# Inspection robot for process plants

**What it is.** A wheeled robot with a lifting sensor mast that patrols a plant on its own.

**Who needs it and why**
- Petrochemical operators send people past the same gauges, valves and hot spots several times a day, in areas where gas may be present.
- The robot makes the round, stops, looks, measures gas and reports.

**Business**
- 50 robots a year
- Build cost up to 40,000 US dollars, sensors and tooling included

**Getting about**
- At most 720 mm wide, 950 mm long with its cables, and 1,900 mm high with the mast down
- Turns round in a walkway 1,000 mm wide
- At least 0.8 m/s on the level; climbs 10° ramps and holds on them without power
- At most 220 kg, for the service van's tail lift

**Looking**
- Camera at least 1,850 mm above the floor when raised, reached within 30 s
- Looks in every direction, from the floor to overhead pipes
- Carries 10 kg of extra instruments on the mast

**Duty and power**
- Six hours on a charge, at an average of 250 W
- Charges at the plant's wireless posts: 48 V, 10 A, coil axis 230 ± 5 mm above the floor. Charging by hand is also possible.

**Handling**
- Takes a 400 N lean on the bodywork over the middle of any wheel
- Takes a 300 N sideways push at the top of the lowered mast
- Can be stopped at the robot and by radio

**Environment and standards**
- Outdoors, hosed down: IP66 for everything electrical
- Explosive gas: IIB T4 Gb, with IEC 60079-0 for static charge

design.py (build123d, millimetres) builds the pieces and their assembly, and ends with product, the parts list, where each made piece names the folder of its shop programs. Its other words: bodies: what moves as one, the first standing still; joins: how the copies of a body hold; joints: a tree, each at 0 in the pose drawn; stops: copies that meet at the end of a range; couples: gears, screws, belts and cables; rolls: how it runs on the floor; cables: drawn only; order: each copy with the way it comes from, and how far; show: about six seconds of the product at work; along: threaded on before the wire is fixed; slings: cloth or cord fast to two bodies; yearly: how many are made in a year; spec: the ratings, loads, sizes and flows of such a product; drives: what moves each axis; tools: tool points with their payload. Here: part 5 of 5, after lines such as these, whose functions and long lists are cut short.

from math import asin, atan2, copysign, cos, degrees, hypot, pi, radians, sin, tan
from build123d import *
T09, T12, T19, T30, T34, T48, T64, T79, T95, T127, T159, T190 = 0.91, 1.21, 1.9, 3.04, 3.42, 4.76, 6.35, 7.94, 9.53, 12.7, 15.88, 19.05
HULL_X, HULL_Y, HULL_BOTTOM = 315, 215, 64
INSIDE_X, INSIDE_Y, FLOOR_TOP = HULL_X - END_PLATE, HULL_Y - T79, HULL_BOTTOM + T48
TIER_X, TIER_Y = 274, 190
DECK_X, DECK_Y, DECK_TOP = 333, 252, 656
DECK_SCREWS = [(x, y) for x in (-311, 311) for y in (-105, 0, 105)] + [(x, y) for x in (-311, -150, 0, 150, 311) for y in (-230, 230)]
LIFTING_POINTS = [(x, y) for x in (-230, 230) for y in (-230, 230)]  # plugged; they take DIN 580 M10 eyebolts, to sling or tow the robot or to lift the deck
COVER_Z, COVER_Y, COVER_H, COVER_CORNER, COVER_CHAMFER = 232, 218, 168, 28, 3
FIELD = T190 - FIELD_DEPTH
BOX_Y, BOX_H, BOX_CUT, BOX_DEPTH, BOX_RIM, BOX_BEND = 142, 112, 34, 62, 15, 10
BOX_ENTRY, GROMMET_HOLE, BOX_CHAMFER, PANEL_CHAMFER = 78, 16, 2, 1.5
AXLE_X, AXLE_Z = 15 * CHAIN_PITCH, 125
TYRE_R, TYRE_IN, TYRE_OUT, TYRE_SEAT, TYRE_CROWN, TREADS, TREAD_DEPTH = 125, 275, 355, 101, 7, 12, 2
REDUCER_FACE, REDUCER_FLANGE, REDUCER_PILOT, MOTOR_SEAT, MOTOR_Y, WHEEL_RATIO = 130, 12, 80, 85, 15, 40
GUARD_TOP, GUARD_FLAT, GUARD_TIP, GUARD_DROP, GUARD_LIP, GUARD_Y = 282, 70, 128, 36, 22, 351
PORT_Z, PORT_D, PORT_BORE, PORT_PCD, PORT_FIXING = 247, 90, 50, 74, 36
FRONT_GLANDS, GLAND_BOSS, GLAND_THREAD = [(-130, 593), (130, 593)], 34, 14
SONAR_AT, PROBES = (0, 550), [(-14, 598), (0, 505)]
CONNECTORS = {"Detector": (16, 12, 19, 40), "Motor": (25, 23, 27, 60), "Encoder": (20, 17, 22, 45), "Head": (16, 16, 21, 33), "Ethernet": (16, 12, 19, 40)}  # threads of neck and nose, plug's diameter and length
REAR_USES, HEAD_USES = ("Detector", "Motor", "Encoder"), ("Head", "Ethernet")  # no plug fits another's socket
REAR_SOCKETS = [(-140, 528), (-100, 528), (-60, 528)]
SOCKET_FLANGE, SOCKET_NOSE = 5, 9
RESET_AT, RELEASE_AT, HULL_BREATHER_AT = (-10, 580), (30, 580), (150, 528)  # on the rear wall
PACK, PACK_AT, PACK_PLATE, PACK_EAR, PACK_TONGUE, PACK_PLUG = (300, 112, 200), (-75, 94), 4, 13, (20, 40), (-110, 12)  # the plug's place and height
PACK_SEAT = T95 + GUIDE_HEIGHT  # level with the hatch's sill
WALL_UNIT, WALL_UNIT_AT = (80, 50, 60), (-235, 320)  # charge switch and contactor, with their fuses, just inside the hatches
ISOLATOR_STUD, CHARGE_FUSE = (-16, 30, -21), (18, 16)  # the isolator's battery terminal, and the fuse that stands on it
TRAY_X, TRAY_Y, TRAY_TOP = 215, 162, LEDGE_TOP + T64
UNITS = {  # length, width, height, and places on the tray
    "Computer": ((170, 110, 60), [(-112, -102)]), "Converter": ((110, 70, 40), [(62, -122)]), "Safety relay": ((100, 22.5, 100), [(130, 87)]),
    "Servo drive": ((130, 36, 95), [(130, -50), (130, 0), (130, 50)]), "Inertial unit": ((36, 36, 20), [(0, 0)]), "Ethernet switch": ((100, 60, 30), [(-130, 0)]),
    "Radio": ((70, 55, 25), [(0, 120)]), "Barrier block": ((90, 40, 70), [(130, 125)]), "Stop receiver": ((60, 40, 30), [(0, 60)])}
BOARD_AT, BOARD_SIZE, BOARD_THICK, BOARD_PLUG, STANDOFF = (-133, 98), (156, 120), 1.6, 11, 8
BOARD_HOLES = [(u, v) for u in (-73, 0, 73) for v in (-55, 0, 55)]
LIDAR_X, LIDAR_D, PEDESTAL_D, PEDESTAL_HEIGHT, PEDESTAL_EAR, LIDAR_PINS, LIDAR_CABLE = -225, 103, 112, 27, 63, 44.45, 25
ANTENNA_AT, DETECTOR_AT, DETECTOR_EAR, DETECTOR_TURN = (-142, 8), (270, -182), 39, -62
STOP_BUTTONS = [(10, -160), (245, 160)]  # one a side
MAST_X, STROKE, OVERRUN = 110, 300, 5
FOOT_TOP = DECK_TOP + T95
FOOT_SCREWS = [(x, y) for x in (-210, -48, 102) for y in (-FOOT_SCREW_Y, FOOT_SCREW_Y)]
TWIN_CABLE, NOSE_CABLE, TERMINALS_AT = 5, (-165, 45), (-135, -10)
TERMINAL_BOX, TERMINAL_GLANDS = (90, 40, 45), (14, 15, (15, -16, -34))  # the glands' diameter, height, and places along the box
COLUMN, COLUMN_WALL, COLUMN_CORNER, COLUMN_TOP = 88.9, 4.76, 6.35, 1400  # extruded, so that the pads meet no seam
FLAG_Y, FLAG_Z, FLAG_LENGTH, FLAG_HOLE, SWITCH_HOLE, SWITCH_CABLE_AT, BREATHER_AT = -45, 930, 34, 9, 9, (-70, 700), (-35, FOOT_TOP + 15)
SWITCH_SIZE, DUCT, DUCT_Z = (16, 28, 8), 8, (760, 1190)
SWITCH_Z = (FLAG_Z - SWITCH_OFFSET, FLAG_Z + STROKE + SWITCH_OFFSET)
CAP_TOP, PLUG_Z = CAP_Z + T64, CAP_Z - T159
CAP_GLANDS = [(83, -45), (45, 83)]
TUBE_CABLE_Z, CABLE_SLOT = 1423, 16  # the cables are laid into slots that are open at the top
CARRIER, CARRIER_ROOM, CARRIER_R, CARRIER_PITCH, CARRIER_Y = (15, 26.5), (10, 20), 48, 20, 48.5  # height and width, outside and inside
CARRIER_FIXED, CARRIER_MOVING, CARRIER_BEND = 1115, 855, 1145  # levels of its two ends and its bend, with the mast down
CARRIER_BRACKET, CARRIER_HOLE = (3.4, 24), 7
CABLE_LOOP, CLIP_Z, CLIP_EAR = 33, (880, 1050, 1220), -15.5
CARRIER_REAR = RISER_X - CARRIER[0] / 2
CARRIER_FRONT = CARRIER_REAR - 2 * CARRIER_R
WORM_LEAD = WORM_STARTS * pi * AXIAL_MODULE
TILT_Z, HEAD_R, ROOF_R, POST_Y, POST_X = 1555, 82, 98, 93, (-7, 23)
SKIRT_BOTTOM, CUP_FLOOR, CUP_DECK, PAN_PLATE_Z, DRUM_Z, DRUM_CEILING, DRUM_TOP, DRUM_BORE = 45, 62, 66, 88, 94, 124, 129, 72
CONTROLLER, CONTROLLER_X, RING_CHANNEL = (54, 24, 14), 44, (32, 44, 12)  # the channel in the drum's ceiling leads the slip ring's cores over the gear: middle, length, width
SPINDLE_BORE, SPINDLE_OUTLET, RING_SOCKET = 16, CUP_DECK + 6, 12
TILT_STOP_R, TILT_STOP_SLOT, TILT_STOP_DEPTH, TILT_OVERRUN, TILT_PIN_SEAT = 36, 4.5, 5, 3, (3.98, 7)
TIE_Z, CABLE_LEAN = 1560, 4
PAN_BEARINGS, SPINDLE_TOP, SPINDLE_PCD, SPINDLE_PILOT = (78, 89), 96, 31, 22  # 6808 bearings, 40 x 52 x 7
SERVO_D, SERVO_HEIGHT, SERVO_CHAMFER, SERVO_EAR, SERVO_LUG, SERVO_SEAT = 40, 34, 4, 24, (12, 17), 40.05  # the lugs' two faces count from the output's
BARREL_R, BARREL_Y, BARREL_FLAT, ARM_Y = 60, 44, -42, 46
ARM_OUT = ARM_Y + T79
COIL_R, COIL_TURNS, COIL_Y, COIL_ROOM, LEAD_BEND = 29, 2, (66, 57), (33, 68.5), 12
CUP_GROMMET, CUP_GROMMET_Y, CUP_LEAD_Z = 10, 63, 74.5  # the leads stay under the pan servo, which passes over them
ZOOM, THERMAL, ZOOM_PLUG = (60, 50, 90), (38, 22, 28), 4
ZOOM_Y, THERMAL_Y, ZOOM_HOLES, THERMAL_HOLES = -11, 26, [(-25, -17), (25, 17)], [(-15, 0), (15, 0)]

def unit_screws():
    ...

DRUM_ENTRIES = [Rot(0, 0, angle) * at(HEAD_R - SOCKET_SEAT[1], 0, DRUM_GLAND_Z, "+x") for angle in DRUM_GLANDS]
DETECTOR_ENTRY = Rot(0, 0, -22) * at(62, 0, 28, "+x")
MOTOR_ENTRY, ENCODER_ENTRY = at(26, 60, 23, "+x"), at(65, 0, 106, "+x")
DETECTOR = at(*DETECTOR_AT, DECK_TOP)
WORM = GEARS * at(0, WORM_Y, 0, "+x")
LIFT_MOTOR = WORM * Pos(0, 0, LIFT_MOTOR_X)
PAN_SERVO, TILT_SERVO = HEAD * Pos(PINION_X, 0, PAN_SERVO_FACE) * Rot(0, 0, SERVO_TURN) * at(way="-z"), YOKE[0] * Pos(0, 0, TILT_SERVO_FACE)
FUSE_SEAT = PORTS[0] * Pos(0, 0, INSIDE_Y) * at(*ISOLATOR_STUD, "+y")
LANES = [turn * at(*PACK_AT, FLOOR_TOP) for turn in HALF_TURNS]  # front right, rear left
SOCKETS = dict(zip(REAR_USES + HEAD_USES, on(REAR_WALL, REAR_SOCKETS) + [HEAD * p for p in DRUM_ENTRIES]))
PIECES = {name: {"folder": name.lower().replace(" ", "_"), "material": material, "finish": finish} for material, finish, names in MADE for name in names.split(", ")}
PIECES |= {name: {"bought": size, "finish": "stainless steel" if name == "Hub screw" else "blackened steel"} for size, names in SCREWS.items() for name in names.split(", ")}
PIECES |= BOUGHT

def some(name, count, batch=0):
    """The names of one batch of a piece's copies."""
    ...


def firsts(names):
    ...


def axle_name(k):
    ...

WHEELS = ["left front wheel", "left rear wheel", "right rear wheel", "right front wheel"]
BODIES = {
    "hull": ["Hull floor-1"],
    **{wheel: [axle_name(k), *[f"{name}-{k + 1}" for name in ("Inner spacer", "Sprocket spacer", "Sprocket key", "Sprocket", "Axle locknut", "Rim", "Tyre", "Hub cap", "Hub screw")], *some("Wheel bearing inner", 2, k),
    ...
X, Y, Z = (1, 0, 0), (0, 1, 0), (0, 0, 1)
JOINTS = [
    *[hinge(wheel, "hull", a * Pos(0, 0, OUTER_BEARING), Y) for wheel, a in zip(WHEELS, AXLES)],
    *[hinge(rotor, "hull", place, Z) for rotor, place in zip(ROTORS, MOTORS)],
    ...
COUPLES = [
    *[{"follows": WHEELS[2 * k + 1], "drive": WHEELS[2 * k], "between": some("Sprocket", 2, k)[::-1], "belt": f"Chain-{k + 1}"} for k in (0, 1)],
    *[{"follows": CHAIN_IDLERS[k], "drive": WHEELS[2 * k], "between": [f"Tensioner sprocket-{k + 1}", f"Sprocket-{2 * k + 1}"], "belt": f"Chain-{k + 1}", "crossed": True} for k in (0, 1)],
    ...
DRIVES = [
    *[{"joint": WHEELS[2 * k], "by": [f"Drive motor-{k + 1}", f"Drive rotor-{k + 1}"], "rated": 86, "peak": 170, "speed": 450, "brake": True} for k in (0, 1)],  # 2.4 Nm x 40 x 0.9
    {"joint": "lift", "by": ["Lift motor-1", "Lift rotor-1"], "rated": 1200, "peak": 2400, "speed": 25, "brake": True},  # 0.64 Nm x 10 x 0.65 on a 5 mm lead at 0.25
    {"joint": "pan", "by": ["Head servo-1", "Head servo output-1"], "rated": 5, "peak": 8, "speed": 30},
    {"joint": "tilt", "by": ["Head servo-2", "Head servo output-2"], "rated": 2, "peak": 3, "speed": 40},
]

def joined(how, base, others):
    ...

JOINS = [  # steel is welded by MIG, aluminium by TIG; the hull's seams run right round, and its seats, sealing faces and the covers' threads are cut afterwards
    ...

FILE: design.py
    *joined("weld", "Column-1", firsts("Mast foot, Bellows flange")), *joined("weld", "Housing front-1", some("Housing cheek", 2) + some("Housing nut", 2)), *joined("weld", "Mast cap-1", some("Portal post", 2)),
    *joined("glue", "Mast foot-1", some("Lower buffer", 2)), ["Cable duct-1", "Column-1", "glue"], ["Cable tie-1", "Portal post-1", "tie"],
    ["Screw seal-1", "Gear cover-1", "press"], ["Worm seal-1", "Worm seal cap-1", "press"],
    *joined("press", "Lead screw-1", some("Screw bearing inner", 2)), *joined("press", "Worm-1", some("Worm bearing inner", 2)), ["Worm-1", "Coupling-1", "clamp"], ["Lift rotor-1", "Coupling-2", "clamp"],
    *joined("glue", "Bellows-1", some("Bellows frame", 2)),
    *joined("press", "Pan plate-1", some("Pan bearing outer", 2)), *joined("glue", "Pan spindle-1", some("Pan bearing inner", 2)), ["Pan pinion-1", "Head servo output-1", "glue"],  # the glue is retaining compound
    ["Camera barrel-1", "Head servo output-2", "glue"], ["Slip ring socket-1", "Pan spindle-1", "glue"], ["Slip ring rotor-1", "Slip ring socket-1", "press"],
    ["Pan seal-1", "Pan cup-1", "press"], *joined("snap", "Pan cup-1", some("Cup grommet", 2)), *joined("press", "Camera barrel-1", firsts("Tilt stop pin, Trunnion seal")),
    ["Tilt bearing outer-1", "Yoke arm-1", "glue"], ["Tilt bearing inner-1", "Camera barrel-1", "press"],
    *joined("glue", "Face plate-1", firsts("Zoom window, Thermal window")),  # the face plate, the drum and the gearbox's covers lie on flange sealant
]


# ---------------------------------------------------------------- Order of assembly

WAYS = {"top": Z, "below": (0, 0, -1), "front": (-1, 0, 0), "rear": X, "left": (0, -1, 0), "right": Y}
LEFT_RIGHT, FRONT_REAR, WALL_WAYS = ("left", "right"), ("front", "rear"), ("rear", "right", "front", "left")


def put(what, way=None, travel=60, **more):
    step = {"put": what.split(", ") if isinstance(what, str) else what, **more}
    return {**step, "from": WAYS.get(way, way), "travel": travel} if way else step


def group(name, *steps):
    return {"group": name, "steps": list(steps)}


def rings(use, k):
    return [f"{use} bearing inner-{k}", f"{use} bearing outer-{k}"]


def axis_of(place):
    return tuple((place * Pos(0, 0, 1)).position - place.position)


def cartridge_steps(k):
    out, inside, n = LEFT_RIGHT[k // 2], LEFT_RIGHT[1 - k // 2], k + 1
    return [
        group(f"cartridge {n}", put(f"Cartridge-{n}"), put(f"Cartridge ring-{n}", inside), put(f"Flame bush-{n}", out), put(f"Axle seal-{n}", out), put(rings("Wheel", 2 * n), inside, 80), put(f"Outer spacer-{n}, Inner spacer-{n}", inside),
              put(rings("Wheel", 2 * n - 1), inside), put(f"Circlip-{n}", inside), put(axle_name(k), out, 180), put(f"Sprocket spacer-{n}", inside, 110), put(f"Sprocket key-{n}", path=[(0, 0, 8), Vector(WAYS[inside]) * 110]),
              put(f"Sprocket-{n}", inside, 110), put(f"Axle locknut-{n}", inside, 90), *([] if k % 2 else [put(f"Reducer key-{k // 2 + 1}", "top")])),
        put(f"@cartridge {n}", out, 160), put(some("Cartridge screw", 6, k), out, 80)]


def drive_steps(k):
    out, inside, n = LEFT_RIGHT[k], LEFT_RIGHT[1 - k], k + 1
    return [
        put(f"Chain-{n}", in_place="wound"),  # the chain is laid on open and closed by its connecting link
        group(f"tensioner {n}", put(f"Tensioner slide-{n}"), put(f"Tensioner post-{n}", inside), put(f"Tensioner bearing-{n}, Tensioner sprocket-{n}", inside), put(f"Tensioner bolt-{n}", inside)),
        put(f"@tensioner {n}", path=[(0, 0, 20), Vector(WAYS[inside]) * 70, (0, 0, 500)]), put(some("Slide washer", 2, k), inside), put(some("Slide screw", 2, k), inside),
        put(("Charge switch-1", "Contactor-1")[k], path=[Vector(WAYS[inside]) * 80, Vector(WAYS[FRONT_REAR[k]]) * 160]), put(some("Wall unit screw", 2, k), inside, 70),
        put(("@isolator", "Charge socket-1")[k], path=[Vector(WAYS[inside]) * 110, (0, 0, 450)]), put(some("Port unit screw", 2, k), path=[Vector(WAYS[inside]) * 70, (0, 0, 450)]),
        group(f"torque arm {n}", put(f"Torque arm-{n}"), put(f"Torque bush-{n}", out)),
        group(f"drive {n}", put(f"Reducer-{n}, Reducer output-{n}, Reducer input-{n}"), put(f"@torque arm {n}", out), put(some("Reducer screw", 4, k), inside, 40),
              put(f"Drive motor-{n}, Drive rotor-{n}", "top"), put(some("Motor screw", 4, k), "top", 180)),
        put(f"@drive {n}", path=[Vector(WAYS[inside]) * 55, Vector(WAYS[FRONT_REAR[1 - k]]) * 40 + Vector(0, 0, 100), (0, 0, 500)]),
        put(f"Torque washer-{n}", inside), put(f"Torque screw-{n}", inside), put(f"Clamp screw-{n}", "top")]  # the clamp is tightened last, so that the bush is free of strain


def cover_steps(k):
    """A battery pack slides in through each hatch, with the isolator off and the robot off its charger."""
    out, cover = FRONT_REAR[k], ("Front cover-1", "Rear cover-1")[k]
    return [put(f"Battery-{k + 1}", out, 440), put(some("Battery screw", 2, k), path=[(0, 0, 40), Vector(WAYS[out]) * 120]), put(some("Cover dowel", 2, k), out),
            group(f"{out} cover", put(cover), put(some("Handle", 2, k), out), *[put(some(name, 4, k), FRONT_REAR[1 - k]) for name in ("Handle seal", "Handle screw")], put(f"Cover seal-{k + 1}", FRONT_REAR[1 - k])),
            put(f"@{out} cover", out), put(some("Cover screw", 16, k), out)]


def trim_steps(k):
    out, n = LEFT_RIGHT[k], k + 1
    steps = [group(f"port cover {n}", put(f"Port cover-{n}"), put(f"Port cover ring-{n}", LEFT_RIGHT[1 - k])), put(f"@port cover {n}", out), put(some("Port cover screw", 6, k), out),
             put(f"Band-{n}, Sill-{n}", out, 100), put(f"Side panel-{n}", out, 100), put(some("Trim screw", 4, 2 + k), out),
             put(f"Port ring-{n}", out), put(some("Ring screw", 8, k), out)]
    for w in (2 * k + 1, 2 * k + 2):
        steps += [group(f"mudguard {w}", put(f"Mudguard-{w}"), put(f"Mudguard lip-{w}", out)), put(f"@mudguard {w}", out, 100), put(some("Trim screw", 2, w - 1), out, 150),
                  group(f"wheel {w}", put(f"Rim-{w}"), put(f"Tyre-{w}", out, 100)), put(f"@wheel {w}", out, 100), put(some("Wheel screw", 6, w - 1), out), put(f"Hub cap-{w}", out), put(f"Hub screw-{w}", out)]
    return steps


HULL_STEPS = [
    put("Hull floor-1"), put([*some("Battery rail", 4), *some("Battery keeper", 2)], "top", 140), *[s for k, way in enumerate(LEFT_RIGHT) for s in (put(f"Hull side-{k + 1}", way), put(f"Torque boss-{k + 1}", LEFT_RIGHT[1 - k]))],
    *[put(f"Hull end-{k + 1}", way) for k, way in enumerate(FRONT_REAR)], put(some("Hull ledge", 2), "top", 100), put(some("Hull shoulder", 2), "top"), put(some("Tier side", 2), "top", 100),
    put("Tier front-1, Tier rear-1", "top", 160), put("Deck flange-1", "top"), put(some("Gland boss", 2), "front", 100),
    *[put([*some("Trim boss", 8, k), f"Port sleeve-{k + 1}"], way) for k, way in enumerate(LEFT_RIGHT)],
    group("isolator", put("Isolator-1, Isolator key-1"), put("Charge fuse-1", "top"), put("Fuse screw-1", "top")),
    *[s for k in range(4) for s in cartridge_steps(k)], *drive_steps(0), *drive_steps(1), put("Socket cap-1", "right"),
    *[s for k in range(4) for s in (group(f"guide {k + 1}", put(f"Battery guide-{k + 1}"), put(some("Guide sleeve", 2, k), "top")), put(f"@guide {k + 1}", path=[(0, 0, 40), Vector(WAYS[FRONT_REAR[k // 2]]) * 440]))],
    put(some("Guide screw", 8), "top"),
    group("tray", put("Tray-1"), put([c for name, (size, places) in UNITS.items() for c in some(name, len(places))], "top", 110), put(some("Unit screw", len(unit_screws())), "top", 110),
          put(some("Standoff", len(BOARD_HOLES)), "top"), put("Stop board-1", "top", 110), put(some("Board screw", len(BOARD_HOLES)), "top")),
    put("@tray", "top", 260), put(some("Tray screw", 4), "top", 40),
    put([*firsts("Ultrasonic sensor, Microphone, Air probe"), *some("Hull gland", 2)], "front", 90), put(firsts("Reset button, Release button, Breather, Detector socket, Motor socket, Encoder socket"), "rear", 100),
    *cover_steps(0),
    group("charging box", put("Box base-1"), put("Box wall-1", "front"), put("Box wall right-1", "front", 80), put(some("Grommet", 2), "top"), put("Charging receiver-1", "front", 80), put(some("Receiver screw", 4), "front", 80)),
    put("@charging box", "front"), put(some("Box screw", 4), "front", 80), put("Box lid-1", "front"), put(some("Lid screw", 8), "front"),  # its cables are led in and connected while the hull is open
]
GEARBOX_STEPS = [
    group("gear cover", put("Gear cover-1"), put("Screw seal-1", "top")),
    group("screw", put("Lead screw-1, Lift nut-1"), put("Upper buffer-1", "top"), put("Tip bush-1", "top"), put("Tip washer-1", "top"), put("Tip screw-1", "top"), put("Push tube-1", "top", 620),
          put(some("Push tube screw", 4), "below", 120), put("Seal sleeve-1", "below", 100), put("@gear cover", "below", 100), put(rings("Screw", 2), "below", 80), put("Wheel key-1", "right"), put("Worm wheel-1", "below"),
          put(rings("Screw", 1), "below"), put("Screw locknut-1", "below")),
    group("worm seal cap", put("Worm seal cap-1"), put("Worm seal-1", "rear")),
    group("gearbox", put("Gear housing-1"), put("@screw", "top", 100), put(some("Gear cover screw", 4), "top"), put("Worm-1", "rear", 100, lead=WORM_LEAD, at=tuple(WORM.position)),
          put(rings("Worm", 1), "front"), put(rings("Worm", 2), "rear"), put("Worm cap-1", "front"), put(some("Worm cap screw", 4), "front"), put("@worm seal cap", "rear"),
          put(some("Worm cap screw", 4, 1), "rear"), put("Worm key-1", "top"), put("Coupling-1", "rear"), put("Coupling disc-1", "rear"), put(some("Oil plug", 2), "left")),
]
MAST_STEPS = [
    *GEARBOX_STEPS,
    # At the bench the energy chain is screwed to post and riser, and the head's cables are laid in it and clipped; the two go down the open column together, and the inner tube slides over them.
    group("carrier", put("Carrier post-1"), put("Energy chain-1", "rear"), put(some("Fixed end screw", 2), "front")),
    group("riser", put("Mast plug-1"), put("Cable riser-1", "rear"), put(some("Riser screw", 2), "rear"), put("Energy chain-2", "front"), put(some("Moving end screw", 2), "rear"),
          put(some("Cable clip", 3), "front"), put(some("Clip screw", 3), "front")),
    group("inner tube", put("Inner tube-1"),
          *[s for k, way in enumerate(WALL_WAYS) for s in (put(f"Foot shim-{k + 1}", way), put(f"Foot pad-{k + 1}", way), put(some("Foot pad screw", 2, k), way))],
          put("Switch flag-1", "front"), put(some("Flag screw", 2), "front")),
    group("housing", put("Housing front-1"), put(some("Housing nut", 2), "top", 20), *[put(f"Housing cheek-{k + 1}", way) for k, way in enumerate(LEFT_RIGHT)]),
    group("cap", put("Mast cap-1"), put(some("Portal post", 2), "top"), put(some("Gland", 2, 1), "top")),
    group("mast", put("Mast foot-1"), put("Column-1", "top"), put("Bellows flange-1", "top", 220), put(some("Lower buffer", 2), "top", 780),
          put([*some("Limit switch", 2), "Cable duct-1"], "top", 680), put(some("Switch screw", 4), "front"), put("Column grommet-1", "front"), put("@gearbox", "top", 780), put(some("Gear housing screw", 4), "below"),
          put("@carrier, @riser", "top", 780), put(some("Carrier post screw", 2), "below"), put(some("Push tube screw", 4, 1), "top"), put("@inner tube", "top", 800), *[put(some("Plug screw", 2, k), way) for k, way in enumerate(WALL_WAYS)],
          put(some("Mouth shim", 4), "top", 120), put(some("Mouth pad", 4), "top", 120), *[put(some("Mouth pad screw", 2, k), way) for k, way in enumerate(WALL_WAYS)],
          put("Terminal block-1", "top"), put(some("Terminal screw", 2), "top"), put("@housing", path=[(0, 0, 60), (-200, 0, 0)]),
          put(some("Housing screw", 2), "below"), put("Bellows frame-1", "top", 280), *[put(some("Flange screw", 4, k), path=[(0, 0, -20), Vector(WAYS[way]) * 240]) for k, way in enumerate(LEFT_RIGHT)], put("Bellows-1", "top", 280), put("Bellows frame-2", "top"), put("@cap", "top"),
          put([*some("Cap screw", 4), *some("Bellows screw", 8)], "top")),
]
DECK_STEPS = [  # the deck is fitted out on trestles and its glands are tightened from below; it then hangs over the hull while its leads are plugged in
    group("lidar", put("Lidar pedestal-1"), put(some("Lidar dowel", 2), "top"), put("Lidar base-1, Lidar window-1, Lidar top-1", "top"), put("Lidar screw-1", "below")),
    group("deck", put("Deck-1"), put(some("Mast dowel", 2), "top"), put("@mast", "top"), put(some("Mast screw", len(FOOT_SCREWS)), "top"), put("@lidar", "top"), put(some("Sensor screw", 2), "top"),
          put(["Antenna-1", *some("Stop button", 2)], "top"), put(["Deck seal-1", "Twin gland-1", *some("Deck gland", 2)], "below")),
    put("@deck", "top"), put(some("Deck screw", len(DECK_SCREWS)), "top"), put(some("Lifting plug", len(LIFTING_POINTS)), "top"),
    group("lift motor", put("Lift motor-1, Lift brake-1, Lift rotor-1"), put("Coupling-2", "front"), put("Gland-2, Gland-5", "right")),
    put("Motor stand-1", "top"), put("@lift motor", "rear"), put(some("Stand screw", 2), "top"),
    *[s for k, way in enumerate(LEFT_RIGHT) for s in (put(("Side cover-1", "Side cover right-1")[k], path=[Vector(WAYS[way]) * 20, (0, 0, 40), Vector(WAYS[way]) * 100]), put(some("Side cover screw", 5, k), way))],
]
HEAD_STEPS = [
    group("cameras", put("Face plate-1"), put("Zoom window-1, Thermal window-1", "top"), put("Zoom camera-1, Thermal camera-1", "top"), put(some("Face screw", 4, 1), "below")),
    group("servo arm", put("Servo arm-1"), put("Head servo-2, Head servo output-2", "left"), put(some("Servo screw", 2, 1), "left")),
    group("tilt", put("Camera barrel-1"), put("Tilt stop pin-1", "left"), put("@cameras", "below", 110), put(some("Face screw", 4), "below"), put("Trunnion seal-1", "right"),
          put(rings("Tilt", 1), "right"), put("Yoke arm-1", "right"), put("@servo arm", "left")),
    group("pan plate", put("Pan plate-1"), put(rings("Pan", 1), "below"), put(rings("Pan", 2), "top"), put("Head servo-1, Head servo output-1", "top"), put(some("Servo screw", 2), "top"), put("Pan pinion-1", "top"),
          put("Head controller-1", "top"), put(some("Controller screw", 2), "top")),
    group("drum", put("Head drum-1"), put("Slip ring-1, Slip ring rotor-1", "below"), put(some("Slip ring screw", 2), "below"), *[put(f"{use} socket-1", axis_of(SOCKETS[use])) for use in HEAD_USES]),
    group("head", put("Pan cup-1"), put("Pan spindle-1", "top"), put(some("Spindle screw", 4), "below"), put("Slip ring socket-1", "top"), put(some("Cup grommet", 2), "top"), put("@tilt", "below"), put(some("Arm screw", 4), "top"),
          put("Pan seal-1", "top"),  # the leads of cameras and tilt servo are joined to the slip ring's socket while the cup is open, and the coil is laid before the right cheek goes on
          *[s for k, way in enumerate(LEFT_RIGHT) for s in (put(f"Yoke cheek-{k + 1}", way, 100), put(some("Cheek screw", 4, k), way))],
          put("@pan plate", "top"), put("Pan gear-1", "top"), put(some("Pan gear screw", 4), "top"),  # the drum's three leads are plugged into the controller as it is lowered
          put("@drum", "top"), put(some("Drum screw", 4), "top"), put("Portal roof-1", "top"), put(some("Head screw", 4), "top")),
    put("@head", "top", 220), put(some("Roof screw", 4), "top"), *[put(f"{use} plug-1", axis_of(SOCKETS[use])) for use in HEAD_USES], put("Cable tie-1", in_place="tied"),
]
FITTING_STEPS = [
    put("Gas detector-1, Detector guard-1", "top"), put(some("Sensor screw", 2, 1), "top"), put("Gland-1", axis_of(DETECTOR_ENTRY)), put([f"{use} plug-1" for use in REAR_USES], "rear"),
    *cover_steps(1), *trim_steps(0), *trim_steps(1),
]


# ---------------------------------------------------------------- Cables

def cable(d, corners, body="hull", colour="black"):
    """Straight runs between the corners, with bends of 3.5 diameters."""
    p = [Vector(c) for c in corners]
    ways = [(b - a).normalized() for a, b in zip(p, p[1:])]
    stops = [(p[0], ways[0])]
    for corner, before, after in zip(p[1:], ways, ways[1:]):
        reach = 3.5 * d * tan(radians(before.get_angle(after)) / 2)
        stops += [(corner - before * reach, before), (corner + after * reach, after)]
    return curve(d, [*stops, (p[-1], ways[-1])], body, colour)


def curve(d, stops, body="hull", colour="black"):
    return {"d": d, "finish": f"{colour} rubber", "through": [[body, tuple(Vector(point)), tuple(Vector(way).normalized())] for point, way in stops]}


def spliced(*lengths):
    return {**lengths[0], "through": [stop for k, length in enumerate(lengths) for stop in length["through"][k > 0 and length["through"][0][1] == lengths[k - 1]["through"][-1][1]:]]}


def rise(unit, along, height, k=0):
    """From a socket on top of a tray unit up to a height."""
    size, places = UNITS[unit]
    return [(places[k][0] + along, places[k][1], z) for z in (TRAY_TOP + size[2], height)]


def board_rise(terminal, height, along=0):
    return [(BOARD_AT[0] + BOARD_TERMINALS[terminal][0] + along, BOARD_AT[1] + BOARD_TERMINALS[terminal][1], z) for z in (TRAY_TOP + STANDOFF + BOARD_THICK + BOARD_PLUG, height)]


def link(d, start, end, colour="black"):
    return cable(d, start + end[::-1], colour=colour)


def mast_point(x, y, z):
    return (MAST_X + x, y, z)


def head_point(x, y, z):
    return (MAST_X + x, y, TILT_Z + z)


BOARD_TERMINALS = {"supply": (-66, -44), "stop": (-28, -44), "contactor": (15, -44), "release": (38, -44), "head": (58, -44),
                   "limits": (-60, 44), "detector": (-37, 44), "computer": (-7, 44), "drives": (39, 44), "brakes": (56, 14), "socket": (-56, 14)}
MOTOR_TOP, PORT_TOP, STUD_TOP, GAP_X = AXLE_Z + MOTOR_SEAT + 175, PORT_Z + 25, PORT_Z + ISOLATOR_STUD[1], 238
BOX_X, TERMINALS_TOP = -(HULL_X + FIELD + T79 + BOX_DEPTH / 2), FOOT_TOP + TERMINAL_BOX[2] + TERMINAL_GLANDS[1]
WALL_STRIP, WALL_LEVEL = INSIDE_Y - WALL_UNIT[2], WALL_UNIT_AT[1]
SWITCH_X = COLUMN_WALL + DUCT / 2 - COLUMN


def plug_end(use):
    return (SOCKETS[use] * Pos(0, 0, SOCKET_FLANGE + CONNECTORS[use][3])).position


def pack_rise(k, height, across=0):
    """From the plugs on a battery pack up to a height."""
    plug = (LANES[k] * Pos(PACK_PLUG[0], across, PACK_SEAT + PACK[2] + PACK_PLUG[1])).position
    return [tuple(plug), (plug.X, plug.Y, height)]


def wall_lead(x, y):
    """From the charge switch or the contactor in to y."""
    return [(x, WALL_STRIP if y > 0 else -WALL_STRIP, WALL_LEVEL), (x, y, WALL_LEVEL)]


def feed(d, x, height, unit, along, k=0):
    """From a fuse on the contactor up past the tray."""
    return cable(d, [*wall_lead(x, 105), (x, 105, height), *rise(unit, along, height, k)[::-1]], colour="red")


def charging_cable(s, inside):
    y, z = s * FRONT_GLANDS[1][0], FRONT_GLANDS[1][1]
    outside = curve(10, [((BOX_X, s * BOX_ENTRY, COVER_Z + 55), Z), ((BOX_X, s * BOX_ENTRY, COVER_Z + BOX_H + 6), Z), (((-416, -394)[s > 0], s * 108, 470), (0.22, s * 0.25, 1)), ((-TIER_X - GLAND_BOSS - 22, y, z), X)])
    return spliced(outside, cable(10, [(-TIER_X - GLAND_BOSS - 22, y, z), (-GAP_X + 10, y, z), *inside]))


def deck_loop(k, entry, stops):
    """From a gland on the deck round its rear edge to a plug."""
    way = axis_of(entry)
    return curve(8, [((entry * Pos(0, 0, -10)).position, way), ((entry * Pos(0, 0, 18)).position, way), *stops, (plug_end(REAR_USES[k]), (-1, 0, 0))])


def rear_entry(d, k, end, colour):
    y, z = REAR_SOCKETS[k]
    return cable(d, [(TIER_X - 8, y, z), (GAP_X, y, z), (GAP_X - 30, y, end[1][2]), *end[::-1]], colour=colour)


def carrier_run(d, y):
    """The way of the energy chain, from its fixed end over its bend to its moving end."""
    down, rest = (0, 0, -1), CARRIER_BEND + CARRIER_R
    bend = [(mast_point(CARRIER_FRONT, y, CARRIER_BEND), Z), (mast_point(CARRIER_FRONT + CARRIER_R, y, rest), X), (mast_point(CARRIER_REAR, y, CARRIER_BEND), down), (mast_point(CARRIER_REAR, y, CARRIER_MOVING + CARRIER_PITCH), down)]
    return spliced(curve(d, [(mast_point(CARRIER_FRONT, y, CARRIER_FIXED + CARRIER_PITCH), Z)]), curve(d, bend, "mast"))


def head_cable(k, start):
    """Up through the deck and the energy chain, round in a loop, up the riser in its clips, and out of the cap to its plug."""
    side = (TWIN_CABLE, -TWIN_CABLE)[k]
    y, loop, down = CARRIER_Y + side, CABLE_LOOP + side, (0, 0, -1)
    low, back = CARRIER_MOVING - CARRIER_BRACKET[1], y - 2 * loop
    lead = cable(8, [*start, mast_point(CARRIER_FRONT, y, start[1][2]), mast_point(CARRIER_FRONT, y, CARRIER_FIXED)])
    (gx, gy), across = CAP_GLANDS[k], (X, Y)[k]
    inward, plug = -Vector(axis_of(SOCKETS[HEAD_USES[k]])), plug_end(HEAD_USES[k])
    upper = [(mast_point(CARRIER_REAR, y, low), down), (mast_point(CARRIER_REAR, y - loop, low - loop), (0, -1, 0)), (mast_point(CARRIER_REAR, back, low), Z), (mast_point(CARRIER_REAR, back, 1230), Z),
             (mast_point((34, 48)[k], (back, 10)[k], 1320), Z), (mast_point(gx - 56 * across[0], gy - 56 * across[1], TUBE_CABLE_Z - 28), Z), (mast_point(gx - 28 * across[0], gy - 28 * across[1], TUBE_CABLE_Z), across),
             (mast_point(gx, gy, TUBE_CABLE_Z + 28), Z), (mast_point(gx, gy, CAP_TOP + 20), Z), (mast_point(gx + CABLE_LEAN, gy, TIE_Z), (0.15, 0, 1)), (plug - inward * 28 - Vector(0, 0, 28), Z), (plug, inward)]
    return spliced(lead, carrier_run(8, y), curve(8, upper, "mast"))


def cup_lead(s):
    """From the slip ring's socket out of the spindle, and down through a grommet."""
    y, out, down, bend = 2.1 * s, (0, s, 0), (0, 0, -1), LEAD_BEND
    stops = [((0, y, SPINDLE_TOP + 4 - RING_SOCKET), down), ((0, y, SPINDLE_OUTLET + bend), down), ((bend, y, SPINDLE_OUTLET), X), ((20, y, SPINDLE_OUTLET), X), ((20 + bend, y + s * bend, SPINDLE_OUTLET), out),
             ((COIL_R, s * (CUP_GROMMET_Y - bend), CUP_LEAD_Z), out), ((COIL_R, s * CUP_GROMMET_Y, CUP_LEAD_Z - bend), down), ((COIL_R, s * CUP_GROMMET_Y, CUP_FLOOR - 4), down)]
    return head_curve(4, stops, "yoke")


def head_curve(d, stops, body):
    return curve(d, [(head_point(*point), way) for point, way in stops], body)


def tilt_coil():
    """Down the right cheek, round the coil, in to the axis, and through the trunnion's seal to the zoom camera's plug."""
    (outer, inner), quarters, bend, inward = COIL_Y, 4 * COIL_TURNS, LEAD_BEND, (0, -1, 0)
    turns = [((COIL_R * cos(k * pi / 2), inner + (outer - inner) * k / quarters, -COIL_R * sin(k * pi / 2)), (-sin(k * pi / 2), 0.025 * (0 < k < quarters), -cos(k * pi / 2))) for k in range(quarters + 1)]
    lead_in = [((COIL_R - bend, outer, -bend), (-1, 0, 0)), ((bend * sin(pi / 4), outer, -bend * sin(pi / 4)), (-1, 0, 1))]
    plug_y, plug_z = ZOOM_Y + ZOOM[1] / 2, BARREL_FLAT + ZOOM[2] + ZOOM_PLUG / 2
    inside = [((0, outer - bend, 0), inward), ((0, plug_y + 2 * bend, 0), inward), ((0, plug_y + bend, bend), Z), ((0, plug_y + bend, plug_z - bend), Z), ((0, plug_y, plug_z), inward)]
    return spliced(cup_lead(1), head_curve(4, [((COIL_R, inner, 24), (0, 0, -1)), *turns, *lead_in], "yoke"), head_curve(4, inside, "camera"))


def switch_lead(k, corners):
    """From a limit switch out through the column's grommet to the terminal box."""
    y, z, entry = SWITCH_CABLE_AT[0] + 3.4 * (0.5 - k), SWITCH_CABLE_AT[1], TERMINALS_AT[1] + TERMINAL_GLANDS[2][1 + k]
    return cable(3, [mast_point(SWITCH_X, FLAG_Y, SWITCH_Z[k] - SWITCH_SIZE[1] / 2), *[mast_point(SWITCH_X, *p) for p in corners], mast_point(-74, y, z), mast_point(-106, y, z), mast_point(-106, y, 765),
                     mast_point(TERMINALS_AT[0], entry, 765), mast_point(TERMINALS_AT[0], entry, TERMINALS_TOP)], colour="grey")


# Supply rails
#   48 V: two packs in parallel (40 A fuse, 2 x 6 mm2 each), isolator, two singles of 16 mm2, contactor; 45 A rated. Its fuses: 30 A to each wheel drive (2 x 4 mm2), 10 A to the lift's and,
#     ahead of the contacts, 10 A to the converter (2 x 1.5 mm2). Receiver and socket charge at 10 A each through the charge switch, whose diodes keep their pins dead, and a 30 A fuse
#     on the isolator's battery terminal (2 x 4 mm2): with the key off the packs charge, and everything else is dead.
#   24 V, 10 A: converter; computer, switch with the lidar on its PoE, barriers, stop receiver, and the stop board, which fuses safety relay, brakes, coil, head, limit switches and gas detector.
#   12 V, 3 A: converter; radio, inertial unit, and the barriers of microphone and air probe (in one sheath with their 24 V).
# Each motor has its servo drive, a cable for its phases (the wheels' 3 x 4 mm2, for 20 A and 40 A peak) and one for its encoder. The lift's brake runs with its phases, the wheels' from the stop board.
# Both packs report charge, current and faults to the computer on its second CAN bus, and the charge switch tells it which input is charging.
# Stop: both buttons and the stop receiver lie in series in the safety relay's two channels. It cuts pan and tilt and orders a ramped stop at once; 1 s later each channel takes
#   the torque off the three drives and drops its relay on the stop board, which open the contactor and apply the brakes. Only the reset button restarts, and only if all contacts have opened.
# While the release button is held, two force-guided changeover relays take the wheels' brakes off the drives and lift them, from the robot's 24 V or from outside through the charging socket.
#   Their break contacts lie in the two stop channels, so a stuck button or contact stops the robot and bars the reset; the computer reads the release too.
# A charging plug bridges the socket's pilots, and so opens both stop channels by a third relay. The limit switches go to the lift's drive and the computer.
# Head: one cable brings 24 V for logic and, switched, for motion; the other Ethernet. The controller serves the pan servo on CAN and, through the slip ring, the tilt servo and the cameras.
# Static: an earth core in the head's supply cable, and one way of the slip ring, bond mast, yoke and camera to the hull, which drains to the floor through the antistatic tyres.
# Leads end in keyed plugs. The deck's have 400 of slack, tied up in loops that are left out
CABLES = [
    *[link(13, pack_rise(k, 365), [(x, -186, STUD_TOP), (x, -186, 365)], "red") for k, x in enumerate((2, 18))],
    *[cable(4, [*pack_rise(k, 340, 20), (s * 220, -s * 114, 380), (s * 220, -s * 114, z), *rise("Computer", along, z)[::-1]], colour="purple") for k, s, z, along in ((0, -1, 552, -40), (1, 1, 592, -5))],
    cable(4, [*wall_lead(-268, -125), (-220, -145, 410), (-220, -145, 535), *rise("Computer", -55, 535)[::-1]], colour="grey"),
    *[cable(9, [(26, -180, z), (x, -180, z), (x, -180, 395), (x + 20, y, 395), (x + 20, y, WALL_LEVEL), *wall_lead(x + 134, y)[::-1]], colour=colour)
      for x, y, z, colour in ((70, 100, PORT_Z + 7, "red"), (81, 88, PORT_Z - 7, "black"))],
    feed(11, 226, 592, "Servo drive", 20), feed(11, 238, 604, "Servo drive", 57, 1), feed(7, 249, 612, "Servo drive", 30, 2), feed(7, 258, 622, "Converter", 45),
    *[cable(13, [(s * (AXLE_X + 26), s * (MOTOR_Y + 9), MOTOR_TOP), (s * GAP_X, s * 72, MOTOR_TOP), (s * GAP_X, s * 72, z), *rise("Servo drive", 5, z, k)[::-1]], colour="orange") for k, s, z in ((0, -1, 622), (1, 1, 578))],
    *[cable(5, [*rise("Servo drive", -12 + 32 * k, z, k), (s * GAP_X, s * 48, z), (s * GAP_X, s * 48, 412), (s * (AXLE_X - 18), s * MOTOR_Y, 412), (s * (AXLE_X - 18), s * MOTOR_Y, MOTOR_TOP)], colour="green")
      for k, s, z in ((0, -1, 576), (1, 1, 558))],
    *[cable(4, [*board_rise("brakes", 538, 5 * s), (x, y, 538), (s * 222, y, 538), (s * 222, y, 404), (s * AXLE_X, -s * 7, 404), (s * AXLE_X, -s * 7, MOTOR_TOP)], colour="yellow") for s, x, y in ((-1, -190, 24), (1, 20, -78))],
    charging_cable(-1, wall_lead(-228, -105)[::-1]), charging_cable(1, [(-228, FRONT_GLANDS[1][0], 460), (-256, -105, 460), *wall_lead(-256, -105)[::-1]]),
    cable(10, [(0, 186, PORT_TOP), (0, 186, 410), (-204, -105, 410), *wall_lead(-204, -105)[::-1]], colour="red"),
    cable(9, [*wall_lead(-216, -100), (-110, -100, WALL_LEVEL), (-75, -170, WALL_LEVEL - 8), (FUSE_SEAT * Pos(CHARGE_FUSE[0] / 2, 0, CHARGE_FUSE[1] / 2)).position], colour="red"),
    link(5, rise("Converter", -45, 530), rise("Computer", 70, 530), "red"),
    link(4, rise("Converter", -33, 538), rise("Ethernet switch", 40, 538), "red"),
    link(5, rise("Converter", -21, 546), board_rise("supply", 546), "red"),
    link(4, rise("Converter", -10, 500), rise("Inertial unit", 8, 500), "red"),
    link(4, rise("Converter", 0, 554), rise("Stop receiver", 20, 554), "red"),
    link(4, rise("Converter", 10, 562), rise("Radio", 25, 562), "red"),
    link(5, rise("Converter", 25, 600), rise("Barrier block", -35, 600), "red"),
    *[cable(5, [(*place, DECK_TOP - 30), (*place, z), *rise("Safety relay", along, z)[::-1]], colour="yellow") for place, along, z in zip(STOP_BUTTONS, (-20, 25), (584, 570))],
    link(5, rise("Stop receiver", 8, 568), rise("Safety relay", -31, 568), "yellow"),
    cable(4, [(TIER_X - 20, *RESET_AT), (205, *RESET_AT), (205, 30, 566), *rise("Safety relay", 40, 566)[::-1]], colour="yellow"),
    link(6, rise("Safety relay", -42, 582), board_rise("stop", 582), "yellow"),
    cable(5, [*wall_lead(267, 128), (252, 128, 400), (252, 128, 629), *board_rise("contactor", 629)[::-1]], colour="yellow"),
    cable(4, [(TIER_X - 20, *RELEASE_AT), (232, *RELEASE_AT), (215, 70, 626), (0, 70, 626), *board_rise("release", 626)[::-1]], colour="yellow"),
    cable(4, [(-12, 186, PORT_TOP - 1), (-12, 186, 395), (-228, 150, 395), (-228, 150, 490), *board_rise("socket", 490)[::-1]], colour="yellow"),
    link(6, board_rise("drives", 574), rise("Servo drive", -57, 574, 2), "yellow"),
    *[link(6, rise("Servo drive", -30 + 8 * k, 553, k), rise("Servo drive", -30 + 8 * k, 553, k + 1), "yellow") for k in (0, 1)],
    link(5, board_rise("computer", 520), rise("Computer", -70, 520), "grey"),
    link(4, rise("Computer", 55, 552), rise("Servo drive", -57, 552), "purple"),
    *[link(4, rise("Servo drive", -48 + 8 * k, 548, k), rise("Servo drive", -48 + 8 * k, 548, k + 1), "purple") for k in (0, 1)],
    link(4, rise("Computer", 40, 520), rise("Inertial unit", -8, 520), "grey"),
    link(4, rise("Computer", 25, 592), rise("Barrier block", -25, 592), "grey"),
    link(5, rise("Computer", -20, 525), rise("Ethernet switch", 0, 525), "blue"),
    link(5, rise("Ethernet switch", 25, 500), rise("Radio", -20, 500), "blue"),
    deck_loop(0, DETECTOR * DETECTOR_ENTRY, [((392, -205, 600), (0, 0.35, -1))]), rear_entry(5, 0, board_rise("detector", 566), "grey"),
    deck_loop(1, LIFT_MOTOR * MOTOR_ENTRY, [((235, 62, 775), (0.2, 0, -1)), ((300, 10, 685), (1, -1, -0.2)), ((408, -152, 595), (0, -0.1, -1))]), rear_entry(7, 1, rise("Servo drive", 56, 565, 2), "orange"),
    deck_loop(2, LIFT_MOTOR * ENCODER_ENTRY, [((320, 92, 735), (0.3, 0, -1)), ((355, 20, 665), (0.3, -1, -0.3)), ((385, -84, 584), (0, -0.2, -1))]), rear_entry(5, 2, rise("Servo drive", 44, 550, 2), "green"),
    *[cable(4, [(reach - TIER_X, -u, z), (-225, -u, z), (-190, 30 + 8 * k, 602 + 4 * k), *rise("Barrier block", 10 * k - 10, 602 + 4 * k)[::-1]], colour="blue") for k, ((u, z), reach) in enumerate(zip([SONAR_AT, *PROBES], (22, 18, 18)))],
    cable(6, [(LIDAR_X + LIDAR_CABLE, 0, DECK_TOP + PEDESTAL_HEIGHT), (LIDAR_X + LIDAR_CABLE, 0, 540), (-165, 0, 500), rise("Ethernet switch", -35, 500)[0]], colour="blue"),
    *[cable(4, [(ANTENNA_AT[0] + dx, ANTENNA_AT[1], z) for z in (DECK_TOP - 22, height)] + rise(unit, along, height)[::-1]) for unit, along, dx, height in (("Radio", 0, -3, 598), ("Stop receiver", -20, 3, 612))],
    cable(6, [mast_point(TERMINALS_AT[0], 5, TERMINALS_TOP), mast_point(TERMINALS_AT[0], 5, 765), mast_point(*NOSE_CABLE, 765), mast_point(*NOSE_CABLE, 530), *board_rise("limits", 530)[::-1]], colour="grey"),
    switch_lead(0, [(FLAG_Y, 750), (SWITCH_CABLE_AT[0] + 1.7, 725)]), switch_lead(1, [(FLAG_Y, 1225), (SWITCH_CABLE_AT[0], 1200), (SWITCH_CABLE_AT[0], 750)]),
    *[carrier_run(CARRIER[0], CARRIER_Y + s * (CARRIER[1] - CARRIER[0]) / 2) for s in (-1, 1)],
    head_cable(0, board_rise("head", 590)), head_cable(1, rise("Ethernet switch", 12, 585)),

    *[head_curve(4, [((entry * Pos(0, 0, -8)).position, -Vector(axis_of(entry))), ((CONTROLLER_X + 8, s * 18, SPINDLE_TOP + 11), (-1, -0.3 * s, 0))], "mast") for s, entry in zip((-1, 1), DRUM_ENTRIES)],
    head_curve(3, [((15.5, 0, DRUM_CEILING), X), ((41, 0, DRUM_CEILING), X), ((50, 0, DRUM_CEILING - 9), (0, 0, -1)), ((50, 0, SPINDLE_TOP + CONTROLLER[2]), (0, 0, -1))], "mast"),
    cable(4, [*[(PAN_SERVO * Pos(0, reach, SERVO_LUG[1] - 3)).position for reach in (SERVO_D / 2, 62)], head_point(CONTROLLER_X - CONTROLLER[1] / 2, 20, SPINDLE_TOP + 4)], "mast"),
    tilt_coil(),
    cable(3, [head_point(8, THERMAL_Y, BARREL_FLAT + THERMAL[2]), *[head_point(8, y, BARREL_FLAT + ZOOM[2] + ZOOM_PLUG / 2) for y in (THERMAL_Y, ZOOM_Y + ZOOM[1] / 2)]], "camera"),
    spliced(cup_lead(-1), head_curve(4, [((0, -ARM_OUT - 3, SERVO_D / 2), (0, 0, -1))], "yoke")),
]

product = {
    "name": "Wheeled inspection robot with a lifting camera mast",
    "yearly": 50,
    "pieces": PIECES,
    "bodies": BODIES,
    "joins": JOINS,
    "joints": JOINTS,
    "stops": [{"joint": "lift", "at": -OVERRUN, "between": ["Inner tube-1", "Lower buffer-1"]}, {"joint": "lift", "at": STROKE + OVERRUN, "between": ["Lift nut-1", "Upper buffer-1"]},
              *[{"joint": "tilt", "at": end, "between": ["Tilt stop pin-1", "Servo arm-1"]} for end in (-TILT_OVERRUN, 180 + TILT_OVERRUN)]],
    "couples": COUPLES,
    "drives": DRIVES,
    "rolls": {"along": X, "wheels": [[wheel, f"Tyre-{k + 1}"] for k, wheel in enumerate(WHEELS)]},
    "slings": [["Bellows-1", "hull", "mast"]],
    "tools": [{"on": "Mast cap-1", "at": (MAST_X, 0, CAP_TOP), "payload_kg": 10}],
    "cables": CABLES,
    "order": HULL_STEPS + MAST_STEPS + DECK_STEPS + HEAD_STEPS + FITTING_STEPS,
    "show": [
        {"move": {"roll": -700, "tilt": 90}, "seconds": 1.5},
        {"move": {"lift": STROKE}, "seconds": 2},
        {"move": {"pan": 100, "tilt": 115}, "seconds": 1},
        {"move": {"pan": -60, "tilt": 60}, "seconds": 1.2},
        {"move": {"lift": 0, "pan": 0, "tilt": 0}, "seconds": 1.5},
        {"move": {"roll": 0}, "seconds": 1},
    ],
    "spec": {
        "size": [None, 2 * TYRE_OUT, 1690], "grams": 220000,
        "volts": 48, "watts": 250, "run_hours": 6, "ip": 66,  # the hull's and the head's; the mast only sheds rain
        "ex": "IIB T4 Gb",  # the rating it is meant for: its outside keeps to IEC 60079-0 on static charge; flame paths, pressure and the bought units await the type test
        "loads": [{"on": "Mudguard-1", "newtons": 400, "way": (0, 0, -1), "at": (-AXLE_X, T19 - GUARD_Y, GUARD_TOP)}, {"on": "Portal roof-1", "newtons": 300, "way": Y, "at": head_point(0, -POST_Y - T79, DRUM_TOP)}],
    },
}
